**Kick-off: 3.5-inch SAS hard disk drive**

Our storage customers fill server bays with bulk data and want a drive that a technician can change with the server running. We need a 3.5-inch hard disk drive with a SAS plug, 1,000,000 a year.

**Bay and carrier**
- With its cover on, at most 147 x 101.6 x 26.1 mm (SFF-8301).
- Side holes 6-32 UNC, 6.35 mm above the underside, at 28.5, 70.1 and 130.1 mm from the plug end.
- Bottom holes 6-32 UNC, in rows 95.25 mm apart, at 41.28 and 85.73 mm.
- Plug to SFF-8482, its tongue 3.5 mm above the underside and 20.68 mm left of centre, seen from above with the plug toward you.
- No more than 0.6 kg without the cover.

**Cover**
- The cover is a separate project: 0.5 mm sheet, with its own seal and breather.
- Give it six M2.5 screw points and two locating pins. Nothing else may let outside air in.

**Performance**
- 8 TB. At the density of the heads we can buy, that takes 450 cm² of usable recording surface.
- Average wait for the data to come round: 5 ms or less.
- Average seek: 9 ms or less.
- At most 10 W at work, from the backplane's 12 V. The server draws 0.75 l/s of air along the drive, toward the plug.

**Handling and environment**
- 5 to 60 °C running, -40 to 70 °C stored.
- Unpowered, it survives 200 g for 2 ms in any direction.
- No knock in handling, straight or twisting, may bring a head onto a recording surface.
- If power fails, the heads must leave the surfaces unaided.
- A control fault that drives the heads at full force to either end of travel must do no damage.

**Cost**
- Aim for a factory cost of 60 dollars without the cover. Processes and suppliers are open.

# The design

## Fitting 450 cm² under 26.1 mm

The height is the scarce dimension. A platter's usable band runs from radius 22 to 46 mm, so one surface gives π(46² - 22²) = 51 cm².

| Option | Result |
|---|---|
| Four 95 mm platters | 8 x 51.3 = 410 cm²; too little |
| **Five 95 mm platters** | 513 cm² |
| Six at the same pitch | 3.1 mm taller; the clamp would top out at 28.4 mm |
| 65 mm platters, band 17 to 31 mm | 42 cm² each; eleven needed |

Spacers 2.1 mm thick part the 1 mm platters. In each gap an arm tip 0.7 mm thick leaves 0.7 mm on each side for a suspension and its slider. The stack is 5 x 1 + 4 x 2.1 = 13.4 mm high.

The platters leave little width. The well's wall stands 0.43 mm from the lowest platter and 0.95 mm from the top one, because the casting needs draft.

## Speed, between the wait and the watts

Half a turn takes 5.6 ms at 5,400 rpm and 4.2 ms at 7,200 rpm. At 10,000 rpm it is shorter still, but if air drag grows with the cube of speed, a 4 W motor would need about 10.7 W. I take 7,200 rpm.

The budget is motor 4 W, coil 1.5 W, controller 2.5 W and preamplifier 0.4 W. With converter losses that makes about 9 W, which warms 0.75 l/s of air by 10 K.

## Swinging ten heads

A linear carriage would have to pull its heads beyond the platters' edge. The platters leave 147 - 95 = 52 mm of length. That stroke, from radius 22 mm to beyond 47.5 mm, takes more than 25 mm of it, and carriage, motor and walls would have to share the rest. A rotary arm fits beside the platters. Its pivot is 57 mm from the spindle and its heads are 48.3 mm from the pivot. A swing of 39° takes them from radius 21.4 mm to 53.5 mm, clear of the platters.

Six arms carry ten heads. Separate arms with spacers would add up the thickness errors of eleven pieces, so one aluminium block is slit in one setting. The arms are 1.2 mm thick and run 0.45 mm from the platters.

The voice coil works between two magnets. The magnetic circuit fills the height from its seat to the rim:

3 (yoke) + 3.3 (magnet) + 0.5 + 2.5 (coil) + 0.5 + 3.3 + 3 = 16.1 mm

Thicker yokes would take height from magnets or coil. I accept that 3 mm yokes run at saturation.

## Keeping heads off the platters

Parking on an inner landing zone would leave sliders on the platters, which the brief forbids. A ramp at the platters' edge lifts each suspension by a tab at its tip and holds it in a detent 0.06 mm deep.

- **Power failure:** the coasting motor supplies the coil. Near the end, the magnets pull a steel slug in the coil holder and bring the arm home.
- **Straight knock:** a tungsten weight balances the arm about its pivot.
- **Twisting knock:** this also turns a balanced latch. Its hook catches the arm 6° from park, with the head centres at radius 48.8 mm and the platter edge at 47.5 mm.
- **Runaway:** rubber sleeves on steel pins end the swing. I estimate 180 N at the outer one. Its hardened 1.5 mm pin yields at about 1,270 MPa and is backed 2.55 mm below the load, so it bends over at 1.5³/6 x 1,270/2.55 = 280 N, but takes a set from π x 1.5³/32 x 1,270/2.55 = 165 N. It must grow to 2 mm (390 N), with socket and sleeve to suit.

## Gripping the stack through shock and cold

Platters and spacers weigh 97 g, so 200 g pushes them sideways with 190 N. Six M2 screws at 0.12 N m give 0.12/(0.2 x 0.002) = 300 N each, or 1,800 N. At a friction of 0.15 on two faces, 540 N holds.

The clamp bears only on its rim and acts as a spring that gives an estimated 0.05 mm. Cooling by 60 K shrinks the aluminium stack about 0.005 mm more than the steel hub, which costs a tenth of the grip.

## A closed tub that is also the chassis

Milling the base from solid would start with about 1 kg of aluminium and turn most of it into chips. Zinc casts well, but the floor alone would add some 140 g and pass the mass limit. Die-cast aluminium keeps within the mass and serves the cost, with only seats and holes machined.

The casting has two openings. Adhesive seals the motor's flange. A foam gasket, squeezed from 1.6 to 1.1 mm, seals the opening round the circuit board's connector. All tapped holes are blind. The platters drive air through a corner channel with a filter.

The board lies under the base. Its parts have 1.8 mm of height, and a thermal pad passes the controller's heat to the casting.

## Pieces, materials and processes

| Piece | Material | Process, and what it asks |
|---|---|---|
| Base | aluminium A380 | die cast, milled, drilled, coated; draft, 0.3 mm stock on seats |
| Spacers | aluminium 6061 | turned, ground parallel |
| Disk clamp | stainless 420 | turned, drilled, hardened, ground |
| Balance ring | spring wire | bent to one radius |
| Arm block | aluminium 6061 | extruded, sawn, bored, slit; one outline |
| Mount plates, dampers, flex bracket | stainless 304 | stamped |
| Load beams, flexures | spring stainless 301 | stamped and formed |
| Flex stiffener | aluminium 5052 | blanked, folded |
| Yokes | steel DC01 | stamped; upper one's steps milled; small holes drilled; nickel plated |
| Coil holder | PPS, 40% glass | moulded round its inserts |
| Ramp, latch | acetal | moulded round steel inserts |
| Latch pin | stainless 420 | headed, knurled, hardened |
| Stop sleeves | FKM rubber | cut from tube |
| Gasket | closed-cell foam | die cut |
| Board | FR4, six layers | etched, populated, reflowed |

Bought: motor, platters, pivot cartridge, coil, magnets, sliders, piezo chips, flex circuit, connectors, filter, chips, thermal pad, dowels, ramp bush, latch ball, balance weight, park slug and screws.

## Assembly, with the heads straight onto the ramp

1. Press the latch and ramp pins into the base, wash it, and bond in the motor.
2. Screw down the lower yoke with its magnet.
3. Stack platters and spacers; fit clamp and balance ring.
4. Slide the ramp over the platter edges and screw it down.
5. Build the head stack aside, with a comb holding the heads apart. Lower it beside the platters, screw down the pivot, swing the heads onto the ramp and remove the comb.
6. Fit gasket and flex bracket, latch, outer stop, upper yoke and filter.
7. Screw the board underneath.

## Check against the brief

| Target | Verdict |
|---|---|
| 147 x 101.6 x 26.1 mm | length met: 146.2; width 101.6, on the limit, so the side pads must shrink by their tolerance and coating; height 25.7 without the cover, to be confirmed with it |
| Mounting holes, plug | met as drawn: side holes 6.35 up, at 28.5, 70.1 and 130.1; bottom rows 95.25 apart, at 41.28 and 85.73; tongue 3.5 up, 20.68 left |
| Change with the server running | SFF-8482 mates ground first; the board's inrush limit is to be worked out |
| 0.6 kg | met: 0.53 kg |
| Cover points; no other air path | six M2.5 and two pins, met; leakage to be tested |
| 450 cm² | met: 513 cm² |
| 5 ms wait | met: 4.2 ms |
| 9 ms seek | estimated 7.5 ms; to be tested |
| 10 W | budget 9 W; to be tested |
| Temperature range | grip worked out for -40 °C; the rest to be tested |
| 200 g | platter grip met, 540 N against 190 N; upper yoke and magnet, about 50 g, lift with 100 N, all that the magnets hold, so they need a screw; the rest to be tested |
| Heads stay off; park on power loss | to be tested |
| Runaway | missed: outer pin takes a set at 165 N, under an estimated 180 N; inner stop's load to be worked out; both to be tested |
| 60 dollars | not costed, needs quotes at 1,000,000 a year; served by the cast base, the one-piece arm block and stamped suspensions |

Weak spots still open:
- The clamp's top is at 25.3 mm. Under a 0.5 mm cover that leaves 0.3 mm to run in, so the cover project must keep it from sagging there.
- Beside the platters the wall thins to 1.5 mm at the rim, with 1.0 mm of flat for the cover's seal, which has yet to be designed to suit.
- The latch's return and the parking pull depend on stray magnetic fields, which I can only estimate. Both must be measured before release, and ball or slug resized if they fall short.

design.py (build123d, millimetres) builds the pieces and their assembly, and ends with product, the parts list, where each made piece names the folder of its shop programs. Its other words: bodies: what moves as one, the first standing still; joins: how the copies of a body hold; joints: a tree, each at 0 in the pose drawn; after: joints that move first; stops: copies that meet at the end of a range; followers: pushed along until they touch; springs: their two ends; cables: drawn only; order: each copy with the way it comes from, and how far; show: about six seconds of the product at work; part_of: the larger machine; limbs: a latch, tab or flap that bends as part of its piece; yearly: how many are made in a year; spec: the ratings, loads, sizes and flows of such a product; tools: tool points with their payload. Part 1 of 2:

FILE: design.py
"""3.5-inch SAS hard disk drive with five platters, its cover off."""
from math import asin, atan2, cos, degrees, radians, sin, tan

from build123d import *


UP, DOWN, SIDES = (0, 0, 1), (0, 0, -1), (-1, 1)
BOTTOM, TOP = (Align.CENTER, Align.CENTER, Align.MIN), (Align.CENTER, Align.CENTER, Align.MAX)

# Mounting faces, SFF-8301; y runs from the plug end
WIDTH = 101.6
SIDE_HOLE_Z, SIDE_HOLE_Y = 6.35, (28.5, 70.1, 130.1)
BOTTOM_HOLE_SPAN, BOTTOM_HOLE_Y = 95.25, (41.28, 85.73)
PLUG_X, PLUG_Z, PLUG_W, KEY_X, TONGUE = -20.68, 3.5, 42.73, 5.08, (33.39, 4.4, 1.23)  # SFF-8323 and SFF-8482
GUIDE_CHANNELS = (41.13, 4.8, 2.4)  # SFF-8482: they take the posts of the backplane's socket
M2, M2_5, M3, UNC_6_32 = (2, 0.4), (2.5, 0.45), (3, 0.5), (3.5, 0.794)  # diameter, pitch

# Base
BODY_W, FRONT, BACK = 100.8, 0.2, 146.2
RAIL_Z, UNDERSIDE, FLOOR, POCKET_Z, RIM, BOSS_Z = 1.5, 4.5, 7, 10.5, 23.5, 24.7
OUTER_DRAFT, INNER_DRAFT, STOCK = 1.2, 2.4, 0.3
SPINDLE, PIVOT, SHROUD_R = Vector(0, 95.3), Vector(-10.4, 39.3), 48.5
PAD_W, PAD_L, PAD_Z, RAIL_W, RAIL_Y = 6.5, 5.4, 9.8, 3.5, (24, 134.5)
PAD_COVER = (45.8, SIDE_HOLE_Y[0], 4.4, 7.4)  # keeps 1.5 of wall between the front side holes and the bay
COVER_BOSS_D, COVER_BOSSES = 5.4, [(-45, 5.7), (45, 5.7), (47.1, 68.3), (45, 140.7), (-45, 140.7)]
COVER_PAD, COVER_PAD_Z = Vector(-47.6, 71.8), 24.2
COVER_PINS, NOTCH_Y, NOTCH_Z = [(-38.3, 2.9), (39.3, 143.3)], (10.9, 135.5), 20.3
BAY = [(-35, 68), (-38.6, 64.2, 1.5), (-47.6, 64.2, 2), (-47.6, 18.5, 5), (-37.5, 7.5, 3), (38.5, 7.5, 3), (47.6, 17, 6),
       (47.6, 60, 3), (43, 63.6, 3), (39.7, 63.6, 1), (35, 68.3)]
COIL_RECESS = [(-17.8, 10), (-14.5, 4.3, 2), (-3.5, 4.3, 2), (-0.2, 10)]
AIR_CHANNEL = [(22, 134), (26, 141.8, 1), (31.5, 141.8, 3), (44, 135, 5), (48.2, 129, 5), (48.2, 114.5, 4), (44, 107), (40, 113),
               (44.4, 116.8, 1), (44.4, 129.8, 3), (37, 134.6, 0.8), (29, 129)]
CORNER_POCKET = [(-23.5, 144, 2.2), (-31.5, 142.2, 6), (-42, 133, 12), (-46.2, 126.5, 8), (-46.2, 120.6, 1.8), (-42.4, 121, 2),
                 (-34.5, 132.8, 35), (-22.5, 139.5, 2)]
FILTER_AT, FILTER_ANGLE, FILTER_SLOT = (30, 136.6), -37, (21, 3)
FILTER, FILTER_SEAM = (19.6, RIM - POCKET_Z, 2.6), (1, 0.4)  # it shuts the channel up to the rim, and the slot's draft squeezes it
# Cores from below: x, y, length, width, height
CORES = [*[(side * 44.5, y, 7.4, 7.4, 17) for side in SIDES for y in (5.9, 140.4)],
         (-28.5, 4, 21, 3.8, 18), (8.5, 4, 15, 3.8, 18), (31.5, 4, 14, 3.8, 18),
         (-36.6, 142.6, 5.6, 4, 18), (-42.6, 67, 3.2, 3.2, 15), (43.4, 66.8, 3.6, 3.6, 16), *[(side * 40.8, 131.5, 5, 7, 8) for side in SIDES]]
PLUG_RECESS, PLUG_RECESS_Z = (-14, 2, 57.4, 9.6), 6.2
CORNER_BOSS = (-44.5, 18)
MOTOR_BORE, MOTOR_FLANGE, MOTOR_SEAT_Z, MOTOR_FOOT_Z = 36, 40, 5.5, 3.4
PIVOT_SEAT_Z, YOKE_Z, LAND_Z, BRACKET_Z, RAMP_SEAT_Z, POST_Z = 7.6, 7.4, 8.5, 9.5, 13, 13.7
RAMP_WEB_Z = RAMP_SEAT_Z - 0.8

# Platter stack
PLATTERS, PLATTER_D, PLATTER_BORE, PLATTER_T, STACK_Z = 5, 95, 25, 1, 9.8
SPACER_D, SPACER_BORE, SPACER_T, SPACER_CHAMFER = 31.5, 25.05, 2.1, 0.15
PITCH = PLATTER_T + SPACER_T
PLATTER_Z = [STACK_Z + n * PITCH for n in range(PLATTERS)]
STACK_TOP = PLATTER_Z[-1] + PLATTER_T
CLAMP_T, CLAMP_RELIEF, CLAMP_BORE, CLAMP_FOOT_R = 2.1, 0.15, 13, 13.5
GROOVE_R, GROOVE_Z, GROOVE_W, LIP_R = 15.1, 0.45, 0.6, 15.4
CLAMP_TOP = [(CLAMP_BORE / 2 + 0.4, CLAMP_T), (13.2, CLAMP_T), (13.8, 1.5), (LIP_R - 0.25, 1.5), (LIP_R, 1.25), (LIP_R, GROOVE_Z), (SPACER_D / 2, GROOVE_Z)]
RING_WIRE, RING_GAP, RING_ANGLE = 0.5, 3, -40  # the balance ring's gap is chosen for each stack, and turned to its heavy side
RING_R, RING_PRELOAD = GROOVE_R + RING_WIRE / 2, 90  # wound so much further than it sits, it clings up to 8800 rpm
SCREW_CIRCLE_R, CLAMP_SCREWS, CLAMP_ANGLE = 10.1, 6, 18
CLAMP_HOLE_D, COUNTERBORE_D, HEAD_T = 2.4, 4.3, 0.9

# Head stack, about the pivot with x along the arms
ARM_ANGLE, PARK_ANGLE, INNER_ANGLE, LOADING_ANGLE = 44.8, 19, 58, 7
ARM_T, TIP_T, TIP_X, ARM_BACK = 1.2, 0.7, 35, -6.6
ARM_Z = [STACK_Z - SPACER_T / 2 + n * PITCH for n in range(PLATTERS + 1)]  # middle of each arm
BLOCK_Z, BLOCK_H = ARM_Z[0] - ARM_T / 2, PLATTERS * PITCH + ARM_T
SIDE_START, SIDE_ANGLE, SIDE_L = Vector(-5.5, -9.3), 9, 39
SIDE_END = SIDE_START + Vector(SIDE_L, 0).rotate(Axis.Z, SIDE_ANGLE)
ARM = [(ARM_BACK, -8.3), (SIDE_START.X, SIDE_START.Y), (SIDE_END.X, SIDE_END.Y), (TIP_X, -2), (39.4, -2, 1), (39.4, 2, 1), (TIP_X, 2),
       (22, 3.3, 40), (5.5, 6.8, 30), (-2.3, 9.6), (ARM_BACK, 6.6, 2)]
DOVETAIL = [(ARM_BACK, 3.5), (-8.6, 4.6), (-8.6, -4.6), (ARM_BACK, -3.5)]
BODY_R, BODY_ANGLES = 8.5, (21, 71)  # the slots end on an arc round the pivot and its two tangents
PIVOT_D, PIVOT_BORE, SWAGE_X, SWAGE_D = 11.01, 11, 37.2, 2.2
ARM_HOLES = [(-3.9, -6.7, 3.2), (7.7, -4.6, 2.2), (31.7, 0, 2.7), (SWAGE_X, 0, SWAGE_D)]
DAMPER, DAMPER_T = [(11.4, -5.6, 0.4), (27.2, -2.8, 0.6), (27.2, 0.8, 1), (25.3, 2.3, 1), (21.5, 2.8), (7, 5.9, 0.4)], 0.1
COIL_Z, COIL_T, WINDING_W, HOLDER_R = 14.2, 2.5, 3.2, 31.5
COIL, COIL_SKEW = [(-9.6, 5.3, 4), (-27, 14.6, 4.5), (-30.8, 0, 25), (-27, -14.6, 4.5), (-9.6, -5.3, 4)], 6.5
BARB = [(22.9, 141.8), (21.6, 140.3), (21.6, 155), (40, 155)]  # radius, angle
HOLDER_ROOT, ROOT_RISE = [(ARM_BACK, 5.5), (-12.6, 5.5, 1), (-14.1, -0.5, 1), (ARM_BACK, -6.5)], 1
WEIGHT_AT, WEIGHT_D = Vector(-12.8, 9.6), 6  # it balances the head stack about its pivot
SLUG_AT, SLUG_D = Vector(31.5, 0).rotate(Axis.Z, 166), 2  # the magnets' ears pull it, and so the arm onto its outer stop
STIFFENER_AT, STIFFENER_T, STIFFENER_L, STIFFENER_H = (0.5, 0.7), 0.3, 14.5, 15.5
GUIDE_L, GUIDE_H, GUIDE_R, GUIDE_ANGLE = 4, 7.5, 0.5, 130
FLEX_Z, FLEX_H, FLEX_T = 12.8, 6, 0.1
FLEX_LOOP = [(2.6, 32.2), (5.4, 36.7), (10.4, 38.6), (14.8, 36.2)]

# Suspension, about its swage hole, with z toward the platter
PLATE_T, COLLAR_H = 0.15, 0.33
PLATE = [(-2, -2, 0.3), (5.3, -2, 0.3), (5.3, 2, 0.3), (-2, 2, 0.3)]
PIEZO_X, PIEZO_Y, PIEZO, SPINE_W, PLATE_NOTCH, BEAM_NOTCH = 4.1, 0.9, (1.3, 1, 0.15), 0.6, 1.5, 0.9
BEAM_T, BEAM_ROOT, HINGE_X, BEAM_ANGLE = 0.05, 2.6, 5.9, 0.65
PRELOAD_ANGLE = 4.8  # the hinge is bent so much further than it sits, and presses the slider with 25 mN
JOGGLE_X, TAB_RISE = (11.9, 12.3), 0.12  # the lift tab stands clear of the ramp's nose
# Edges folded away from the platter: from, to, height of the root, angle, leg. The rails stiffen the beam; the tab is a round trough
FOLD_R, BEAM_RAIL, TROUGH = 0.2, ((6.5, 1.5), (11.7, 0.35), 0, 75, 0.06), ((12.4, 0.1), (13.6, 0.1), TAB_RISE, 40, 0.06)
BEAM = [(BEAM_ROOT, 1.9), *BEAM_RAIL[:2], (JOGGLE_X[0], 0.35), *TROUGH[:2]]  # one side
HINGE_WINDOW, BEAM_HOLES = (0.9, 1.9), [(8.3, 0.7), (9.8, 0.5)]
SLIDER_X, SLIDER = 11.1, (1.25, 1, 0.3)  # it flies some nanometres over the platter, and is drawn 0.03 clear
DIMPLE_D, DIMPLE_H = 0.05, 0.06  # the slider pitches and rolls on it
# Flexure, about the dimple
FLEXURE_T, FLEXURE_X, FLEXURE_W, FLEXURE_STEP_X = 0.05, (-4.2, 1.1), 1.9, (-3.5, -2.5)
FLEXURE_WINDOW = [(-3.2, 0.85), (0.85, 0.85), (0.85, 0.5), (-0.65, 0.5)]  # one side; it leaves two arms and the slider's tongue

# Voice-coil motor, about the pivot
YOKE_T, YOKE_BEND_R, MAGNET_T = 3, 2, 3.3
UPPER_YOKE_Z = RIM - YOKE_T
LEG_L = UPPER_YOKE_Z - YOKE_BEND_R - YOKE_Z - YOKE_T
MAGNET_R, MAGNET_ANGLE, MAGNET_SPAN = (14.5, 28), 225, 96  # one pole under each leg of the coil at every arm angle
MAGNET_EAR = [(27, 0), (33.5, 0), (32.5, 9), (27, 33)]  # radius, angle from the parking end
YOKE_SCREWS, YOKE_REST = [Vector(-30.3, 14.6), Vector(11, -18.8)], Vector(-19, -19)
YOKE_SCREW_HOLE_D, SUNK_HEAD_D = 2.7, 4.7  # ISO 14581 M2.5; the cones locate the lower yoke
INNER_STOP, INNER_PIN_D, INNER_SLEEVE_D, INNER_SLEEVE_L = Vector(5.9, -24), 3, 6, 10
DOWEL, DOWEL_D, DOWEL_PLAY, DOWEL_GRIP, DOWEL_LEAD = Vector(-25.3, 10.5), 2, 0.1, 0.03, 0.3
YOKE_HOLES = [(-25.6, -2.9, 2), (-9.6, -24, 2), (6.8, -26.8, 1.2), *[(p.X, p.Y, 4) for p in YOKE_SCREWS]]
YOKE_LEGS = [(Vector(-31.2, 17.4), 90, 9.2), (Vector(-23, -23), 225, 6.4), (Vector(13.5, -21.1), 0, 16.4)]  # root, heading, width
UPPER_YOKE = [(-35.8, 17), (-35.8, 4.5, 5), (-28, -15.5, 15), (-19.4, -24.3, 15), (-7, -29.3, 15), (13, -29.3), (13, -12.9), (-5.8, -12.9, 4.5),
              (-7.1, -6.6, 3), (-11, -0.5, 8), (-10.3, 6.4, 2), (-15, 8.8, 1.5), (-19, 5.8, 2.5), (-22.6, 9.7, 3), (-26.6, 17)]
YOKE_STEPS = [(0.5, [(-39, 5.1), (-26.5, 5.1, 6), (-18.5, 13.1), (-18.5, 25), (-39, 25)]),
              (0.2, [(2.8, -32), (21, -32), (21, -10), (2.8, -10)]),
              (0.8, [(-24.6, -15.6, 2.6), (-34, -25), (-25, -34), (-15.6, -24.6, 2.6)])]
LOWER_YOKE = [(-35.8, 22.8, 1.5), (-35.8, 4, 5), (-27.5, -19, 3), (-30.2, -24.3, 1.5), (-24.3, -30.2, 1.5), (-19, -27.5, 3), (-8, -29.8, 10),
              (18.5, -29.8, 1.5), (18.5, -13, 1.5), (-5.5, -13, 8), (-14, -3, 8), (-14.5, 5.5, 2), (-21.5, 7, 2), (-22, 11.8, 1.5),
              (-26.2, 13.5, 1.5), (-26.2, 22.8, 1.5)]

# Latch and outer stop, about the pivot; the latch's own outlines about its pin
LATCH_AT, OUTER_STOP, OUTER_SLEEVE_D, OUTER_SLEEVE_L = Vector(-22.8, 15.7), Vector(-17.8, 10.3), 3.5, 4.8
PIN_D, PIN_TOP, STOP_PIN_L = 1.5, 23.6, 16
PIN_FOOT, PIN_COLLAR = 5, (2.6, COIL_Z - POST_Z)  # the collar ends the pressing, and carries the latch
STOP_SOCKET_D, STOP_SOCKET_DEPTH = 3.3, 0.8  # it grips the stop's sleeve; shallow and flat, so that the pin is backed close under the coil holder
STOP_HOLE = (PIN_D + 0.05, POST_Z - PIN_TOP + STOP_PIN_L)  # the stop's pin slips into it
INNER_SLEEVE_BORE, OUTER_SLEEVE_BORE = 2.6, 1.2  # stretched over their pins
LATCH_RECESS, LATCH_FLOAT = (2.6, 2), 0.3
LATCH_D, LATCH_H, LATCH_SWING, VANE_T, VANE_HOLE_D, VANE_HOLES = 4.6, 10.9, 7.5, 1.2, 1.2, [(6.7, -1.4), (8.3, -2.4)]
VANE = [(0, -1.8), (5, -1.8, 2), (7.8, -4.2, 0.5), (10, -3.6, 2), (12, -4.4, 1), (14.4, -4.4), (14.4, -0.3), (7.4, -0.1, 3), (3, 1.9), (0, 1.9)]
HOOK = [(-3, -8.4, 2), (-3, -11.9, 0.5), (-1.5, -12.1, 0.5), (0, -10.7), (0, -10.4), (-1.2, -10.45, 0.2),
        (-1.1, -8.6, 2), (0.4, -5, 3), (0.4, 0)]
FINGER, FINGER_Z = [(0.7, -1.9), (0.7, -8.4, 1), (2.7, -10.8), (3.5, -9.8), (1.9, -7.8, 1), (1.9, -1.9)], 3.5
BALL_AT, BALL_D, BALL_SEAT_D = (3.2, -10.3), 1.5, 3.2
TAIL = [(0.9, -1.6), (0.9, 5.7, 1.85), (-2.9, 5.7, 1.85), (-2.9, 1.4, 0.5), (-5.6, 1.4, 0.9), (-5.6, -1.6, 0.9)]
TAIL_H = UPPER_YOKE_Z - LATCH_FLOAT - COIL_Z  # the upper yoke lies over the tail, and keeps the latch on its pin
TAIL_PIN_AT, TAIL_PIN = Vector(-1, 3.8, -3.3), (2, 8)  # it balances the latch about its pin

# Ramp, about the pivot with x toward its middle and z from the middle of the stack
RAMP_ANGLE, RAMP_RIB, RAMP_TRACK, RAMP_WALL, RAMP_BACK, RAMP_H = 21, 48, 49.8, 51.3, 53, 17.1
TRACK = [(6.5, 0.74), (6.2, 0.94), (5.1, 1.28), (0, 1.28), (-0.7, 1.22), (-4.6, 1.22), (-6.8, 0.45)]  # place, height over the platter's middle
RAMP_SLOT, ROOF_T = PLATTER_T + 0.44, 0.8
RAMP_FOOT, RAMP_FOOT_R, RAMP_FOOT_T, BUSH_D, BUSH_BORE = Vector(56.9, -2.2), 2.7, 1.6, 3.4, 2.1  # the screw clamps the bush
RAMP_FORK, RAMP_PIN, RAMP_PIN_HOLE = Vector(55.8, 1.6), (2, 6), (1.98, 4.2)  # the fork slides onto a pin, which keeps the ramp from turning
RAMP_SCREW, RAMP_PIN_AT = [PIVOT + p.rotate(Axis.Z, RAMP_ANGLE) for p in (RAMP_FOOT, RAMP_FORK)]
RAMP_Z = (STACK_Z + STACK_TOP) / 2

# Flex bracket, about the feed-through
FEED_AT, FEED_OPENING, GASKET, GASKET_WINDOW = Vector(23.5, 15.2), (12.6, 4.6), (18, 10), (12, 4)
GASKET_T, GASKET_Z = 1.6, 8.3  # drawn free; the bracket squeezes it to 1.1 on this seat
FEED_CONTACTS = (1, 2.2, 10, 2)  # pitches and counts
FEED_BODY, FEED_PEGS, FEED_PEG_D = (11.9, 3.9), [(-5.55, 0), (5.55, 0)], 0.8  # the opening centres the body, and its pegs the board
BRACKET_T, BRACKET_SCREW_X, BRACKET_ROOT, BRACKET_H = 0.5, 12, 9.3, 9.5
WALL_X, WALL_CHAMFER, WING_L = (-7, 14), 3, 3.5
WINDOW_X, WINDOW_Y, WINDOW_Z = (-5, 10.8), 7, 3.6
BRACKET = [(-14.9, -5.2, 2), (15.8, -5.2, 2), (15.8, 4.5, 3), (WALL_X[1], 7), (WALL_X[1], BRACKET_ROOT), (WALL_X[0], BRACKET_ROOT),
           (WALL_X[0], 5.5, 1), (-14.9, 5.5, 2)]
BRACKET_SCREWS = [FEED_AT + (side * BRACKET_SCREW_X, 0) for side in (-1, 1)]

# Circuit board
BOARD_Z, BOARD_T, BOARD_HOLE_D, BOARD_WINDOW_D, PEG_HOLE_D = 1.5, 1.2, 2.4, 8.5, FEED_PEG_D + 0.1
BOARD_TOP, PLUG_DEPTH = BOARD_Z + BOARD_T, 8.1
BOARD = [(-49.7, 0.4, 1.5), (-42.6, 0.4), (-42.6, PLUG_DEPTH, 1), (14.6, PLUG_DEPTH, 1), (14.6, 0.4), (46, 0.4, 1), (46, 22, 1), (43.3, 24, 1),
         (43.3, 32.2, 1), (46, 32.2, 1), (46, 37.8, 1), (43.3, 39, 1), (43.3, 84, 2), (-36, 84, 2), (-36, 28, 2), (-43, 21.5, 2), (-49.7, 21.5, 1)]
BOARD_SCREWS = [(-46.3, 12.3), (20, 4.5), (42.8, 35), (36, 77), (-30, 77)]
BOARD_WINDOWS = [PIVOT, PIVOT + YOKE_SCREWS[1]]  # bosses of the base pass through
HEADER_W, HEADER_X = 13.3, [PLUG_W / 2 + 2.4 + 2 * n for n in range(4)]  # the service header, beside the plug
HOLD_DOWNS, HOLD_DOWN = [(-PLUG_W / 2 - 1.95, 3.8), (PLUG_W / 2 + HEADER_W + 1.95, 3.8)], (1.8, 5)  # soldered to both faces of the board
CONTROLLER_AT, CONTROLLER, THERMAL_PAD = (12, 38), (15, 15, 1), (14, 14, 1)  # the pad is squeezed to 0.8
MOTOR_CONTACTS = [Vector(x, -15.5) for x in (-4.5, -1.5, 1.5, 4.5)]


def at(point, z):
    x, y, *_ = point
    return Vector(x, y, z)


def polar(radius, angle):
    return radius * cos(radians(angle)), radius * sin(radians(angle))


# Tapped holes of the base: mouth, way in, thread, depth of thread
COVER_HOLES = [(at(p, BOSS_Z), DOWN, M2_5, 4.5) for p in COVER_BOSSES] + [(at(COVER_PAD, COVER_PAD_Z), DOWN, M2_5, 4.5)]
JIG_HOLES = [*[(Vector(side * WIDTH / 2, y, SIDE_HOLE_Z), (-side, 0, 0), UNC_6_32, 3.6) for side in SIDES for y in SIDE_HOLE_Y],
             *[(Vector(side * BOTTOM_HOLE_SPAN / 2, y, 0), UP, UNC_6_32, 3.6) for side in SIDES for y in BOTTOM_HOLE_Y],
             *[(at(p, BOARD_TOP), UP, M2, 3.4) for p in BOARD_SCREWS],
             *[(at(p, BRACKET_Z), DOWN, M2, 4.1) for p in BRACKET_SCREWS],
             *[(at(PIVOT + p, YOKE_Z), DOWN, M2_5, 4.7) for p in YOKE_SCREWS],
             (at(RAMP_SCREW, RAMP_SEAT_Z), DOWN, M2, 4), (at(PIVOT, PIVOT_SEAT_Z), DOWN, M3, 4.6)]
# Plain holes: mouth, diameter, depth
LATCH_POST, STOP_POST = [at(PIVOT + p, POST_Z) for p in (LATCH_AT, OUTER_STOP)]
PIN_HOLES = [(LATCH_POST, PIN_D - 0.05, PIN_FOOT + 0.5), (STOP_POST, *STOP_HOLE)]
REAMED_HOLE = (at(RAMP_PIN_AT, RAMP_WEB_Z), *RAMP_PIN_HOLE)
# Bosses whose tops are milled: middle of the top, diameter
SEATS = [(at(PIVOT, PIVOT_SEAT_Z), 8), *[(at(PIVOT + p, YOKE_Z), 6) for p in (*YOKE_SCREWS, YOKE_REST)],
         *[(at(p, BRACKET_Z), 4.8) for p in BRACKET_SCREWS], (LATCH_POST, 5), (STOP_POST, 5.4), (at(RAMP_SCREW, RAMP_SEAT_Z), 5.4)]


def outline(corners):
    """A polygon of corners (x, y), or (x, y, radius) where they are rounded."""
    with BuildSketch() as shape:
        Polygon(*[corner[:2] for corner in corners], align=None)
        for x, y, *radius in corners:
            if radius:
                fillet(shape.vertices().sort_by_distance((x, y, 0))[0], radius[0])
    return shape.sketch


def mirrored(side):
    """The corners of an outline that is symmetric about x, from those of one side."""
    return [*[(x, -y) for x, y in side], *reversed(side)]

def patch(x, y, length, width, radius=1):
    """A rounded rectangle about (x, y)."""
    with BuildSketch() as shape:
        with Locations((x, y)):
            RectangleRounded(length, width, radius)
    return shape.sketch


def drafted(shape, start, end, angle=INNER_DRAFT, rounded=0):
    """The shape, drawn from height start to height end, where it is narrower."""
    with BuildPart() as prism:
        with BuildSketch():
            add(shape)
        extrude(amount=abs(end - start), dir=UP)
        draft(prism.faces().sort_by(Axis.Z)[1:-1], Plane.XY, angle)
        if rounded:
            fillet(prism.edges().group_by(Axis.Z)[-1], rounded)
    return Pos(Z=start) * (prism.part if end > start else prism.part.mirror(Plane.XY))


def turned(profile):
    """A solid of revolution about z, from corners (radius, z)."""
    with BuildPart() as solid:
        with BuildSketch(Plane.XZ):
            add(outline(profile))
        revolve(axis=Axis.Z)
    return solid.part


def boss(point, d, start, end):
    """A round boss with draft, d across at its end."""
    grow = abs(end - start) * tan(radians(INNER_DRAFT))
    return Pos(at(point, 0)) * turned([(0, start), (d / 2 + grow, start), (d / 2, end), (0, end)])


def drilled(d, depth):
    """The room of a blind hole with its drill's point, from z = 0 along z."""
    return turned([(0, 0), (d / 2, 0), (d / 2, depth), (0, depth + 0.3 * d)])


def tap_drill(thread, depth):
    """Diameter and depth of the hole for a thread of that depth."""
    d, pitch = thread
    return round(d - pitch, 2 if d < 3.5 else 1), round(depth + 1.5 * pitch + 0.05, 2)


def tapped(thread, depth):
    """The room of a blind tapped hole with a chamfered mouth, from z = 0 along z."""
    r = thread[0] / 2
    return drilled(*tap_drill(thread, depth)) + turned([(0, 0), (r + 0.25, 0), (r, 0.25), (r, depth), (0, depth)])


def flange(width, t, radius, length, angle=90):
    """A bend and its leg. The sheet comes along x, between y = -t and 0, and turns toward +y; z runs along the bend."""
    with BuildPart() as bent:
        with BuildSketch(Plane.YZ):
            with Locations((-t / 2, 0)):
                Rectangle(t, width)
        revolve(axis=Axis((0, radius, 0), UP), revolution_arc=angle)
        with Locations(Pos(0, radius) * Rot(Z=angle) * Pos(length / 2, -radius - t / 2)):
            Box(length, t, width)
    return bent.part


def ring(d, bore, height):
    with BuildPart() as tube:
        Cylinder(d / 2, height, align=BOTTOM)
        Hole(bore / 2)
    return tube.part


def foot(pad):
    """A side pad's lower part, with its two bottom corners broken."""
    with BuildPart() as part:
        add(drafted(pad, UNDERSIDE, 0, OUTER_DRAFT))
        with Locations(*[at(pad.center() + (0, side * PAD_W / 2), 0) for side in SIDES]):
            Box(2 * PAD_L, 2, 2, rotation=(45, 0, 0), mode=Mode.SUBTRACT)
    return part.part


def base_casting():
    with BuildSketch() as well:
        with Locations(SPINDLE):
            Circle(SHROUD_R)
    with BuildSketch() as filter_slot:
        with Locations(FILTER_AT):
            SlotOverall(*FILTER_SLOT, rotation=FILTER_ANGLE)
    body = patch(0, (FRONT + BACK) / 2, BODY_W, BACK - FRONT, 2)
    pads = [patch(side * (WIDTH - PAD_L) / 2, y, PAD_L, PAD_W, 0.6) for side in SIDES for y in SIDE_HOLE_Y]
    with BuildPart() as casting:
        add(drafted(body, UNDERSIDE, RIM, OUTER_DRAFT, 0.5))

        # platter well and actuator bay, the step in its floor, the air channel with the filter's slot, and two pockets
        add([*[drafted(pocket, RIM, FLOOR, rounded=0.8) for pocket in (well.sketch, outline(BAY))],
             drafted(patch(24, 30, 32, 17), FLOOR, FLOOR - 0.4),
             *[drafted(pocket, RIM, POCKET_Z) for pocket in (filter_slot.sketch, *map(outline, (AIR_CHANNEL, COIL_RECESS)))],
             drafted(outline(CORNER_POCKET), RIM, POCKET_Z, rounded=1.1)],
            mode=Mode.SUBTRACT)
        # notches for the assembly line's grippers
        add([drafted(patch(side * WIDTH / 2, y, 8.4, 4.4, 2), RIM, NOTCH_Z, 4) for side in SIDES for y in NOTCH_Y], mode=Mode.SUBTRACT)
        # cores in the heavy places, and the plug's recess
        add([*[drafted(patch(*core, 1.5), UNDERSIDE, z) for *core, z in CORES],
             drafted(patch(*PLUG_RECESS), UNDERSIDE, PLUG_RECESS_Z)], mode=Mode.SUBTRACT)

        # rails, with the pads of the side holes and the bosses of the bottom holes
        add([*[drafted(patch(side * (BODY_W - RAIL_W) / 2, sum(RAIL_Y) / 2, RAIL_W, RAIL_Y[1] - RAIL_Y[0]), UNDERSIDE, RAIL_Z) for side in SIDES],
             *[drafted(pad, UNDERSIDE, PAD_Z, OUTER_DRAFT, 0.4) for pad in pads], *[foot(pad) for pad in pads],
             *[boss((side * BOTTOM_HOLE_SPAN / 2, y), 5, UNDERSIDE, 0) for side in SIDES for y in BOTTOM_HOLE_Y]])
        # bosses and pins for the cover
        r = COVER_BOSS_D / 2
        blended = turned([(0, RIM - 1), (r + 0.55, RIM - 1), (r + 0.55, RIM), (r + 0.05, RIM, 0.5), (r, BOSS_Z + STOCK), (0, BOSS_Z + STOCK)])
        add([*[Pos(point) * blended for point in COVER_BOSSES],
             drafted(patch(COVER_PAD.X - 0.8, COVER_PAD.Y, 2.9, 6.2, 0.5), RIM - 1, COVER_PAD_Z + STOCK),
             *[Pos(at(point, RIM)) * turned([(0, 0), (1.8, 0), (1.7, 0.3), (1, 0.3), (0.9, 2.2, 0.4), (0, 2.2)]) for point in COVER_PINS]])
        # seats of pivot, yoke, bracket, latch, stop and ramp, the gasket's land, and webs from the ramp's seat and pin to the wall
        add([*[boss(top, d, FLOOR - 1, top.Z + STOCK) for top, d in SEATS],
             drafted(patch(FEED_AT.X, FEED_AT.Y, GASKET[0] + 3, GASKET[1] + 3, 3), FLOOR - 1, GASKET_Z + 0.6),
             drafted(patch(RAMP_SCREW.X + 1.3, RAMP_SCREW.Y, 8.6, 6, 2.8), FLOOR - 1, RAMP_WEB_Z),
             drafted(patch(RAMP_PIN_AT.X + 0.6, RAMP_PIN_AT.Y + 0.6, 5.8, 5.8, 2.3), FLOOR - 1, RAMP_WEB_Z)])
        # bosses over the blind holes of the sides and the underside
        add([*[drafted(patch(side * PAD_COVER[0], *PAD_COVER[1:], 1.5), FLOOR - 1, PAD_Z + 0.2, rounded=1.2) for side in SIDES],
             boss((BOTTOM_HOLE_SPAN / 2 - 1, BOTTOM_HOLE_Y[0]), 5.4, FLOOR - 1, 9),
             drafted(patch(44, BOARD_SCREWS[2][1], 8, 8), FLOOR - 1, LAND_Z),
             boss(CORNER_BOSS, 5, FLOOR - 1, 19),
             *[boss(point, 5, FLOOR - 1, LAND_Z) for point in BOARD_SCREWS[3:]]])
        # bosses of the underside, for motor, board and blind holes
        add([boss(SPINDLE, MOTOR_FLANGE + 5, UNDERSIDE, MOTOR_FOOT_Z),
             *[boss(point, 5, UNDERSIDE, BOARD_TOP) for point in (*BOARD_SCREWS, *BRACKET_SCREWS)],
             *[boss(point, 6.5, UNDERSIDE, 0.5) for point in (PIVOT, *[PIVOT + p for p in YOKE_SCREWS])]])
        # cored openings for motor and feed-through, and the gasket's recess
        add([*[boss(SPINDLE, MOTOR_BORE - 3 * STOCK, z, UNDERSIDE) for z in (FLOOR, MOTOR_FOOT_Z)],
             drafted(patch(FEED_AT.X, FEED_AT.Y, GASKET[0] + 0.2, GASKET[1] + 0.2, 1.6), GASKET_Z + 1, GASKET_Z),
             drafted(patch(FEED_AT.X, FEED_AT.Y, *FEED_OPENING), GASKET_Z, UNDERSIDE, 4)], mode=Mode.SUBTRACT)
    return casting.part


def make_base():
    with BuildPart() as base:
        add(base_casting())
        add([boss(top, d + 0.2, top.Z, top.Z + 1) for top, d in (*SEATS, *[(hole[0], 8) for hole in COVER_HOLES])], mode=Mode.SUBTRACT)
        with Locations(at(SPINDLE, FLOOR)):
            CounterBoreHole(MOTOR_BORE / 2, MOTOR_FLANGE / 2, FLOOR - MOTOR_SEAT_Z)
        with Locations(STOP_POST):
            Hole(STOP_SOCKET_D / 2, STOP_SOCKET_DEPTH)
        add([Plane(mouth, z_dir=way) * tapped(thread, depth) for mouth, way, thread, depth in COVER_HOLES + JIG_HOLES], mode=Mode.SUBTRACT)
        add([Plane(top, z_dir=DOWN) * drilled(d, depth) for top, d, depth in (*PIN_HOLES, REAMED_HOLE)], mode=Mode.SUBTRACT)
    return base.part


def make_motor_stator():
    """Flange, fixed shaft and four sprung contacts; z as in the drive."""
    with BuildPart() as stator:
        add(turned([(0, MOTOR_FOOT_Z), (MOTOR_BORE / 2 - 0.02, MOTOR_FOOT_Z), (MOTOR_BORE / 2 - 0.02, MOTOR_SEAT_Z),
                    (MOTOR_FLANGE / 2 - 0.1, MOTOR_SEAT_Z), (MOTOR_FLANGE / 2 - 0.1, FLOOR), (4.6, FLOOR), (4.6, FLOOR + 0.4), (3.2, FLOOR + 0.4),
                    (3.2, 21.3), (4, 21.3), (4, 21.8), (3.2, 21.8), (3.2, 23.4, 0.3), (2, 23.4),
                    (2, 24.8, 0.2), (1.25, 24.8), (1, 24.5), (1, 20), (0, 20)]))
        with Locations(*[at(p, BOARD_TOP) for p in MOTOR_CONTACTS]):
            Cylinder(0.6, MOTOR_FOOT_Z - BOARD_TOP, align=BOTTOM)
        with Locations(at(polar(2.5, 10), 23.4)):
            Hole(0.2, 1)
    return stator.part


def clamp_places(turn=0):
    """The places of the clamp's screws, or, turned by half a step, of its balance holes."""
    return PolarLocations(SCREW_CIRCLE_R, CLAMP_SCREWS, turn * 360 / CLAMP_SCREWS).locations


def make_motor_hub():
    """Its barrel centres the platters, and its collar the clamp."""
    top, barrel, collar = STACK_TOP - 0.05, PLATTER_BORE / 2 - 0.02, CLAMP_BORE / 2 - 0.015
    with BuildPart() as hub:
        add(turned([(3.24, FLOOR + 0.44), (SPACER_D / 2, FLOOR + 0.44), (SPACER_D / 2, STACK_Z), (barrel, STACK_Z), (barrel, top),
                    (collar, top), (collar, top + CLAMP_T - 0.1, 0.2), (5.95, top + CLAMP_T - 0.1), (5.8, 22.2), (5.2, 22.2), (5.2, 21.26), (3.24, 21.26)]))
        with Locations(*[Pos(Z=top) * place for place in clamp_places() + clamp_places(0.5)]):
            Hole(M2[0] / 2, 5)
    return hub.part


def make_platter():
    return ring(PLATTER_D, PLATTER_BORE, PLATTER_T)


def make_spacer():
    with BuildPart() as spacer:
        add(ring(SPACER_D, SPACER_BORE, SPACER_T))
        chamfer(spacer.edges().filter_by(GeomType.CIRCLE), SPACER_CHAMFER)
    return spacer.part


def make_clamp():
    """It bears on the top platter with its rim alone; the screws, at 0.12 N m, dish its hardened middle by 0.05."""
    with BuildPart() as clamp:
        add(turned([(CLAMP_BORE / 2, CLAMP_T - 0.4), *CLAMP_TOP, (SPACER_D / 2, 0), (CLAMP_FOOT_R, 0),
                    (CLAMP_FOOT_R - 0.5, CLAMP_RELIEF), (CLAMP_BORE / 2, CLAMP_RELIEF)]))
        add(Pos(Z=GROOVE_Z) * ring(SPACER_D, 2 * GROOVE_R, GROOVE_W), mode=Mode.SUBTRACT)
        with Locations(*[Pos(Z=CLAMP_T) * place for place in clamp_places()]):
            CounterBoreHole(CLAMP_HOLE_D / 2, COUNTERBORE_D / 2, HEAD_T)
        with Locations(*clamp_places(0.5)):
            Hole(CLAMP_HOLE_D / 2)
    return clamp.part


def make_balance_ring():
    with BuildPart() as wire:
        with BuildSketch(Plane.XZ):
            with Locations((RING_R, 0)):
                Circle(RING_WIRE / 2)
        revolve(axis=Axis.Z, revolution_arc=360 - RING_GAP)
    return wire.part


def make_screw(thread, length, head_d, head_t=HEAD_T):
    """A screw with a six-lobed recess; its head is a wafer or, without a height, countersunk."""
    r = thread[0] / 2
    head = [(r, 0), (head_d / 2, 0), (head_d / 2, head_t, 0.3)] if head_t else [(r, r - head_d / 2), (head_d / 2, 0)]
    with BuildPart() as screw:
        add(turned([(0, -length), (r, -length), *head, (0, head_t)]))
        with BuildSketch(Plane.XY.offset(head_t)):
            Circle(r * 1.1)
            with PolarLocations(r * 1.2, 6):
                Circle(r * 0.45, mode=Mode.SUBTRACT)
        extrude(amount=-0.8, mode=Mode.SUBTRACT)
    return screw.part


def make_pivot_shaft():
    """A threaded stud below, a driver's slot and the cover's thread above; z as in the drive."""
    with BuildPart() as shaft:
        add(turned([(0, PIVOT_SEAT_Z - 3.8), (M3[0] / 2, PIVOT_SEAT_Z - 3.8), (M3[0] / 2, PIVOT_SEAT_Z), (4.5, PIVOT_SEAT_Z), (4.5, BLOCK_Z), (3, BLOCK_Z),
                    (3, 23.4), (4.9, 23.4), (4.9, 23.9), (3, 23.9), (3, 24.8), (1.8, 24.8), (1.5, 24.5), (1.5, 19), (0, 19)]))
        with Locations((0, 0, 24.8)):
            Box(7, 1.6, 0.7, rotation=(0, 0, 45), align=TOP, mode=Mode.SUBTRACT)
    return shaft.part


def make_pivot_sleeve():
    # the arm block sits on its flange; the tolerance ring that grips the block's bore is drawn as part of it
    r, foot = PIVOT_D / 2, BLOCK_Z - 0.4
    return turned([(3.03, BLOCK_Z + 0.04), (4.7, BLOCK_Z + 0.04), (4.7, foot), (r + 0.7, foot), (r + 0.7, BLOCK_Z), (r, BLOCK_Z),
                   (r, 23.9, 0.2), (5, 23.9), (5, 23.36), (3.03, 23.36)])


def make_arm_block():
    """Six arms on one body; z from its underside."""
    first, last = BODY_ANGLES
    reach = BODY_R / cos(radians(last - first) / 2)
    corner = Vector(polar(reach, (first + last) / 2))
    ends = [corner + polar(25, first - 90), corner + polar(25, last + 90)]
    with BuildPart() as block:
        with BuildSketch():
            add(outline(ARM))
        extrude(amount=BLOCK_H)
        with BuildSketch(Plane.XY.offset(COIL_Z - BLOCK_Z)):
            add(outline(DOVETAIL))
        extrude(amount=COIL_T)
        # slots for the platters, and the thinner tips
        with BuildSketch(*[Plane.XY.offset(ARM_T + n * PITCH) for n in range(PLATTERS)]):
            add(outline([(corner.X, corner.Y, BODY_R), (ends[0].X, ends[0].Y), (45, -20), (45, 20), (ends[1].X, ends[1].Y)]))
        extrude(amount=PITCH - ARM_T, mode=Mode.SUBTRACT)
        with Locations(*[(TIP_X + 5, 0, (ARM_T - PITCH) / 2 + n * PITCH) for n in range(PLATTERS + 2)]):
            Box(10, 10, PITCH - TIP_T, mode=Mode.SUBTRACT)
        with Locations(Pos(Z=BLOCK_H), Rot(X=180)):
            CounterSinkHole(PIVOT_BORE / 2, PIVOT_BORE / 2 + 0.3, counter_sink_angle=90)
        for x, y, d in ARM_HOLES:
            with Locations((x, y)):
                Hole(d / 2)
    return block.part


def make_damper():
    with BuildPart() as damper:
        with BuildSketch():
            add(outline(DAMPER))
        extrude(amount=DAMPER_T)
    return damper.part


def make_coil():
    with BuildPart() as coil:
        with BuildSketch():
            add(Rot(Z=COIL_SKEW) * outline(COIL))
            offset(amount=-WINDING_W, mode=Mode.SUBTRACT)
        extrude(amount=COIL_T)
    return coil.part


def touching(stop, d, turn, side):
    """The angle, on a lever, of the radial edge that meets a round stop when the lever has turned so far."""
    return degrees(atan2(stop.Y, stop.X)) % 360 + side * degrees(asin(d / 2 / stop.length)) - turn


def make_insert(d, edge):
    """A round piece as thick as the coil; the holder grips it by its chamfers."""
    with BuildPart() as insert:
        Cylinder(d / 2, COIL_T, align=BOTTOM)
        chamfer(insert.edges().filter_by(GeomType.CIRCLE), edge)
    return insert.part


def make_weight():
    return make_insert(WEIGHT_D, 0.4)


def make_slug():
    return make_insert(SLUG_D, 0.2)


def holder_inserts():
    return [make_coil(), Pos(WEIGHT_AT) * make_weight(), Pos(SLUG_AT) * make_slug()]


def make_coil_holder():
    # moulded round coil, weight, slug and the arm block's dovetail, with a horn for each stop and a barb for the latch
    outer, inner = touching(OUTER_STOP, OUTER_SLEEVE_D, PARK_ANGLE, 1), touching(INNER_STOP, INNER_SLEEVE_D, INNER_ANGLE, -1)
    corners = [(18, outer), (BARB[0][0], outer), *BARB, (40, 190), (40, inner), (13, inner)]
    with BuildPart() as holder:
        with BuildSketch():
            add(outline([(ARM_BACK, 5.5), *[polar(*corner) for corner in corners], (ARM_BACK, -7.5)]))
            Circle(HOLDER_R, mode=Mode.INTERSECT)
            for point, d in ((WEIGHT_AT, WEIGHT_D), (SLUG_AT, SLUG_D)):
                with Locations(point):
                    Circle(d / 2 + 0.8)
        extrude(amount=COIL_T)
        with BuildSketch(Plane.XY.offset(-ROOT_RISE)):
            add(outline(HOLDER_ROOT))
        extrude(amount=COIL_T + 2 * ROOT_RISE)
        add(holder_inserts(), mode=Mode.SUBTRACT)
        with BuildSketch():
            add(outline(DOVETAIL))
        extrude(amount=COIL_T, mode=Mode.SUBTRACT)
    return holder.part


def notched(corners, notch):
    """An outline cut in from both sides to a spine, which the piezo chips bend sideways."""
    with BuildSketch() as shape:
        add(outline(corners))
        with Locations((PIEZO_X, 0)), GridLocations(0, SPINE_W + 3, 1, 2):
            RectangleRounded(notch, 3, 0.1, mode=Mode.SUBTRACT)
    return shape.sketch

def make_mount_plate():
    """Its collar is swaged into the arm's tip; the piezo chips lie in its notches."""
    with BuildPart() as plate:
        with BuildSketch():
            add(notched(PLATE, PLATE_NOTCH))
        extrude(amount=PLATE_T)
        Cylinder(SWAGE_D / 2, COLLAR_H, align=TOP)
        Hole((SWAGE_D - PLATE_T) / 2)
    return plate.part


def beam_flat():
    with BuildSketch() as flat:
        add(notched(mirrored(BEAM), BEAM_NOTCH))
        with Locations((HINGE_X, 0)):
            RectangleRounded(*HINGE_WINDOW, 0.1, mode=Mode.SUBTRACT)
        for x, d in BEAM_HOLES:
            with Locations((x, 0)):
                Circle(d / 2, mode=Mode.SUBTRACT)
    return flat.sketch


def beam_folds():
    """Each folded edge: the middle of its root with x outward, its length, angle and leg."""
    for start, end, rise, angle, leg in (BEAM_RAIL, TROUGH):
        middle, along = (Vector(start) + end) / 2, Vector(end) - start
        heading = 90 + degrees(atan2(along.Y, along.X))
        for side in SIDES:
            yield Pos(middle.X, side * middle.Y, -rise) * Rot(Z=side * heading), along.length, angle, leg


def stepped(flat, side, t):
    """Foil of that outline, whose underside follows the points (x, z)."""
    with BuildPart() as foil:
        with BuildSketch(Plane.XZ):
            Polygon(*side, *[(x, z + t) for x, z in reversed(side)], align=None)
        extrude(amount=2, both=True)
        with BuildSketch(Plane.XY.offset(-1)):
            add(flat)
        extrude(amount=2, mode=Mode.INTERSECT)
    return foil.part


def make_load_beam():
    """A stiff channel on a spring hinge; it presses the slider through its dimple, and ends in the lift tab."""
    with BuildPart() as straight:
        add(stepped(beam_flat(), [(0, 0), (JOGGLE_X[0], 0), (JOGGLE_X[1], -TAB_RISE), (15, -TAB_RISE)], BEAM_T))
        add([root * Rot(X=-90) * flange(length, BEAM_T, FOLD_R, leg, angle) for root, length, angle, leg in beam_folds()])
        for z, mode in ((BEAM_T, Mode.ADD), (0, Mode.SUBTRACT)):
            with Locations((SLIDER_X, 0, z)):
                Cone(DIMPLE_D / 2 + DIMPLE_H, DIMPLE_D / 2, DIMPLE_H, align=BOTTOM, mode=mode)
    with BuildPart() as beam:
        root, front = [straight.part.split(Plane.YZ.offset(HINGE_X), keep) for keep in (Keep.BOTTOM, Keep.TOP)]
        add([root, front.rotate(Axis((HINGE_X, 0, 0), (0, 1, 0)), -BEAM_ANGLE)])
    return beam.part


def flexure_flat():
    with BuildSketch() as flat:
        add(patch(sum(FLEXURE_X) / 2, 0, FLEXURE_X[1] - FLEXURE_X[0], FLEXURE_W, 0.2))
        add(outline(mirrored(FLEXURE_WINDOW)), mode=Mode.SUBTRACT)
    return flat.sketch


def beam_face(x):
    """The height of the load beam's face, from its dimple's tip."""
    return x * tan(radians(BEAM_ANGLE)) - DIMPLE_H


def make_flexure():
    """The gimbal: its root is welded to the beam, and two thin arms carry the slider's tongue against the dimple."""
    root, step = FLEXURE_STEP_X
    return stepped(flexure_flat(), [(-5, beam_face(-5)), (root, beam_face(root)), (step, 0), (2, 0)], FLEXURE_T)


def make_chip(length, width, height):
    with BuildPart() as chip:
        Box(length, width, height, align=BOTTOM)
    return chip.part


def guide_bend(width, t, radius):
    """The fold at the back of the flex stiffener, for the stiffener or for the flex that lines it."""
    return Pos(STIFFENER_AT[0], radius - GUIDE_R - STIFFENER_T) * Rot(Z=180) * flange(width, t, radius, GUIDE_L, GUIDE_ANGLE)


def make_stiffener():
    """It lies on the arm block's side, x along it; z from the middle of the flex."""
    with BuildPart() as stiffener:
        with Locations((STIFFENER_AT[0], 0, STIFFENER_AT[1])):
            Box(STIFFENER_L, STIFFENER_T, STIFFENER_H, align=(Align.MIN, Align.MAX, Align.CENTER))
        add(guide_bend(GUIDE_H, STIFFENER_T, GUIDE_R))
    return stiffener.part


def make_preamp():
    """The flex circuit's moving end, with its chip."""
    with BuildPart() as preamp:
        with Locations((STIFFENER_AT[0], -STIFFENER_T, STIFFENER_AT[1])):
            Box(STIFFENER_L, FLEX_T, STIFFENER_H, align=(Align.MIN, Align.MAX, Align.CENTER))
        add(guide_bend(FLEX_H, FLEX_T, GUIDE_R - FLEX_T))
        with Locations((10, -STIFFENER_T - FLEX_T, 0)):
            Box(4, 0.5, 6, align=(Align.CENTER, Align.MAX, Align.CENTER))
    return preamp.part


ARM_PLACE = Pos(PIVOT) * Rot(Z=ARM_ANGLE)
SIDE_PLACE = ARM_PLACE * Pos(at(SIDE_START, FLEX_Z + FLEX_H / 2)) * Rot(Z=SIDE_ANGLE)
GUIDE_TIP = SIDE_PLACE * Pos(STIFFENER_AT[0], -STIFFENER_T - GUIDE_R) * Rot(Z=180 + GUIDE_ANGLE) * Pos(GUIDE_L, FLEX_T / 2 - GUIDE_R)
WING_ROOT = FEED_AT + (WALL_X[0], BRACKET_ROOT + 3 * BRACKET_T)


def make_flex_loop():
    """From the guide on the arm to the bracket's wing; x and y as in the drive."""
    r = BRACKET_T - FLEX_T / 2
    with BuildPart() as loop:
        with BuildSketch():
            with BuildLine():
                free = Spline(at(GUIDE_TIP.position, 0), *FLEX_LOOP, WING_ROOT + (-r, WING_L), tangents=[GUIDE_TIP.x_axis.direction, (0, -1, 0)])
                held = Line(free @ 1, WING_ROOT + (-r, 0))
                JernArc(held @ 1, held % 1, r, 90)
            trace(line_width=FLEX_T)
        extrude(amount=FLEX_H, dir=UP)
    return loop.part


def make_bracket():
    t, (left, right) = BRACKET_T, WALL_X
    with BuildPart() as bracket:
        with BuildSketch():
            add(outline(BRACKET))
            with Locations((-BRACKET_SCREW_X, 0), (BRACKET_SCREW_X, 0)):
                Circle(CLAMP_HOLE_D / 2, mode=Mode.SUBTRACT)
        extrude(amount=t)
        add(Plane(((left + right) / 2, BRACKET_ROOT, t), (0, 1, 0), (1, 0, 0)) * flange(right - left, t, t, BRACKET_H - 2 * t))
        chamfer(bracket.edges().filter_by(Axis.Y).group_by(Axis.Z)[-1].sort_by(Axis.X)[-1], WALL_CHAMFER)
        add(Plane((left, BRACKET_ROOT + 2 * t, BRACKET_H - FLEX_H / 2), (-1, 0, 0), DOWN) * flange(FLEX_H, t, t, WING_L))
        with Locations((WINDOW_X[0], WINDOW_Y, 0)):
            Box(WINDOW_X[1] - WINDOW_X[0], 5, WINDOW_Z, align=Align.MIN, mode=Mode.SUBTRACT)
    return bracket.part


def make_feed_through():
    # the flex circuit's fixed end under the bracket, with the connector that reaches the board
    back = BRACKET_ROOT + 2 * BRACKET_T
    with BuildPart() as feed:
        Box(*GASKET, FLEX_T, align=TOP)
        with Locations((WALL_X[0], 0, -FLEX_T)):
            Box(16, back, FLEX_T, align=Align.MIN)
            with Locations((0, back, 0)):
                Box(16, FLEX_T, BRACKET_H, align=Align.MIN)
        with BuildSketch():
            RectangleRounded(*FEED_BODY, 0.7)
        extrude(amount=BOARD_TOP + 0.4 - BRACKET_Z)
        r = FEED_PEG_D / 2
        add([Pos(at(p, BOARD_Z - BRACKET_Z)) * turned([(0, 0.1), (r - 0.25, 0.1), (r, 0.5), (r, 2), (0, 2)]) for p in FEED_PEGS])
        with Locations((0, 0, BOARD_TOP - BRACKET_Z)), GridLocations(*FEED_CONTACTS):
            Box(0.4, 0.8, 0.4, align=BOTTOM)
    return feed.part


def make_gasket():
    with BuildPart() as gasket:
        with BuildSketch():
            RectangleRounded(*GASKET, 1.5)
            RectangleRounded(*GASKET_WINDOW, 0.5, mode=Mode.SUBTRACT)
        extrude(amount=GASKET_T)
    return gasket.part


def yoke_flat(reach=0):
    """The upper yoke's plate, with the roots of its legs drawn out by reach."""
    with BuildSketch() as flat:
        add(outline(UPPER_YOKE))
        for (root, heading, width), back in zip(YOKE_LEGS, (0.4, 4, 0.5)):
            with Locations(Pos(root) * Rot(Z=heading) * Pos(-back, 0)):
                Rectangle(back + reach, width, align=(Align.MIN, Align.CENTER))
    return flat.sketch


def make_upper_yoke():
    with BuildPart() as yoke:
        with BuildSketch():
            add(yoke_flat())
        extrude(amount=YOKE_T)
        for root, heading, width in YOKE_LEGS:
            add(Pos(root) * Rot(Z=heading) * Rot(X=-90) * flange(width, YOKE_T, YOKE_BEND_R, LEG_L))
        add([drafted(outline(corners), YOKE_T, YOKE_T - depth, 45) for depth, corners in YOKE_STEPS], mode=Mode.SUBTRACT)
        for x, y, d in (*YOKE_HOLES, (INNER_STOP.X, INNER_STOP.Y, INNER_PIN_D - DOWEL_GRIP), (DOWEL.X, DOWEL.Y, DOWEL_D)):
            with Locations((x, y)):
                Hole(d / 2)
    return yoke.part


def make_lower_yoke():
    with BuildPart() as yoke:
        with BuildSketch():
            add(outline(LOWER_YOKE))
        extrude(amount=YOKE_T)
        with Locations(*[at(p, YOKE_T) for p in YOKE_SCREWS]):
            CounterSinkHole(YOKE_SCREW_HOLE_D / 2, SUNK_HEAD_D / 2, counter_sink_angle=90)
        for point, d in ((INNER_STOP, INNER_PIN_D), (DOWEL, DOWEL_D)):
            with Locations(at(point, YOKE_T)):
                CounterSinkHole((d + DOWEL_PLAY) / 2, (d + DOWEL_PLAY) / 2 + DOWEL_LEAD, counter_sink_angle=90)
    return yoke.part


def make_magnet():
    with BuildPart() as magnet:
        with BuildSketch(Plane.XZ):
            with Locations((MAGNET_R[0], 0)):
                Rectangle(MAGNET_R[1] - MAGNET_R[0], MAGNET_T, align=Align.MIN)
        revolve(axis=Axis.Z, revolution_arc=MAGNET_SPAN)
        with BuildSketch():
            add(outline([polar(*corner) for corner in MAGNET_EAR]))
        extrude(amount=MAGNET_T, dir=UP)
    return magnet.part


def make_dowel(d, length):
    """A pin with a chamfered foot and a domed top."""
    return turned([(0, 0), (0.4 * d, 0), (d / 2, d / 10), (d / 2, length, d / 5), (0, length)])


def make_inner_sleeve():
    return ring(INNER_SLEEVE_D, INNER_SLEEVE_BORE, INNER_SLEEVE_L)


def make_outer_sleeve():
    return ring(OUTER_SLEEVE_D, OUTER_SLEEVE_BORE, OUTER_SLEEVE_L)


def pin_profile(collar_d, collar_t, top):
    r = PIN_D / 2
    return [(0, -PIN_FOOT), (r - 0.2, -PIN_FOOT), (r, 0.3 - PIN_FOOT), (r, 0), (collar_d / 2, 0), (collar_d / 2, collar_t), (r, collar_t),
            (r, top - 0.15), (r - 0.15, top), (0, top)]


def make_pin():
    """The latch's pin, with a knurled foot; z from its collar's underside."""
    return turned(pin_profile(*PIN_COLLAR, PIN_TOP - POST_Z))


def make_ball():
    with BuildPart() as ball:
        Sphere(BALL_D / 2)
    return ball.part


def latch_inserts():
    return [BALL_PLACE * make_ball(), Pos(TAIL_PIN_AT) * make_dowel(*TAIL_PIN)]


def make_latch():
    """A knock that turns the parked arm turns the latch too, and its hook meets the arm's barb. The magnets pull the ball
    in its finger, and so withdraw it. A fork round the dowel ends its swing both ways; z from the hook's underside."""
    r, recess, seat = PIN_D / 2 + 0.1, LATCH_RECESS[0] / 2, LATCH_H - LATCH_RECESS[1]
    shut, withdrawn = [touching(DOWEL - LATCH_AT, DOWEL_D, swing, side) for swing, side in ((LATCH_SWING, -1), (0, 1))]
    fork = [(-2, -0.3), polar(6.8, shut - 12), polar(6.8, shut), polar(4.4, shut), polar(4.4, withdrawn), polar(7, withdrawn)]
    with BuildPart() as latch:
        Cone(LATCH_D / 2, LATCH_D / 2 - 0.1, LATCH_H, align=BOTTOM)
        with BuildSketch():
            add(outline(fork + HOOK))
        extrude(amount=COIL_T)
        add(drafted(outline(TAIL), 0, TAIL_H, 0.6))
        with BuildSketch(Plane.XY.offset(FINGER_Z)):
            add(outline(FINGER))
            with Locations(BALL_AT):
                Circle(BALL_SEAT_D / 2)
        with BuildSketch(Plane.XY.offset(LATCH_H - VANE_T)):
            add(outline(VANE))
            with Locations(*VANE_HOLES):
                Circle(VANE_HOLE_D / 2, mode=Mode.SUBTRACT)
        extrude(amount=VANE_T)
        bore = turned([(0, 0), (r, 0), (r, seat), (recess - 0.03, seat), (recess, LATCH_H), (0, LATCH_H)])
        add([bore, *latch_inserts()], mode=Mode.SUBTRACT)
    return latch.part


def make_bush():
    return ring(BUSH_D, BUSH_BORE, RAMP_FOOT_T)


def fork_slot():
    """It opens the way the ramp slides in, along the drive."""
    with BuildSketch() as slot:
        with Locations(Pos(RAMP_FORK) * Rot(Z=90 - RAMP_ANGLE) * Pos(1.5, 0)):
            SlotCenterToCenter(3, RAMP_PIN[0] + 0.05)
    return slot.sketch
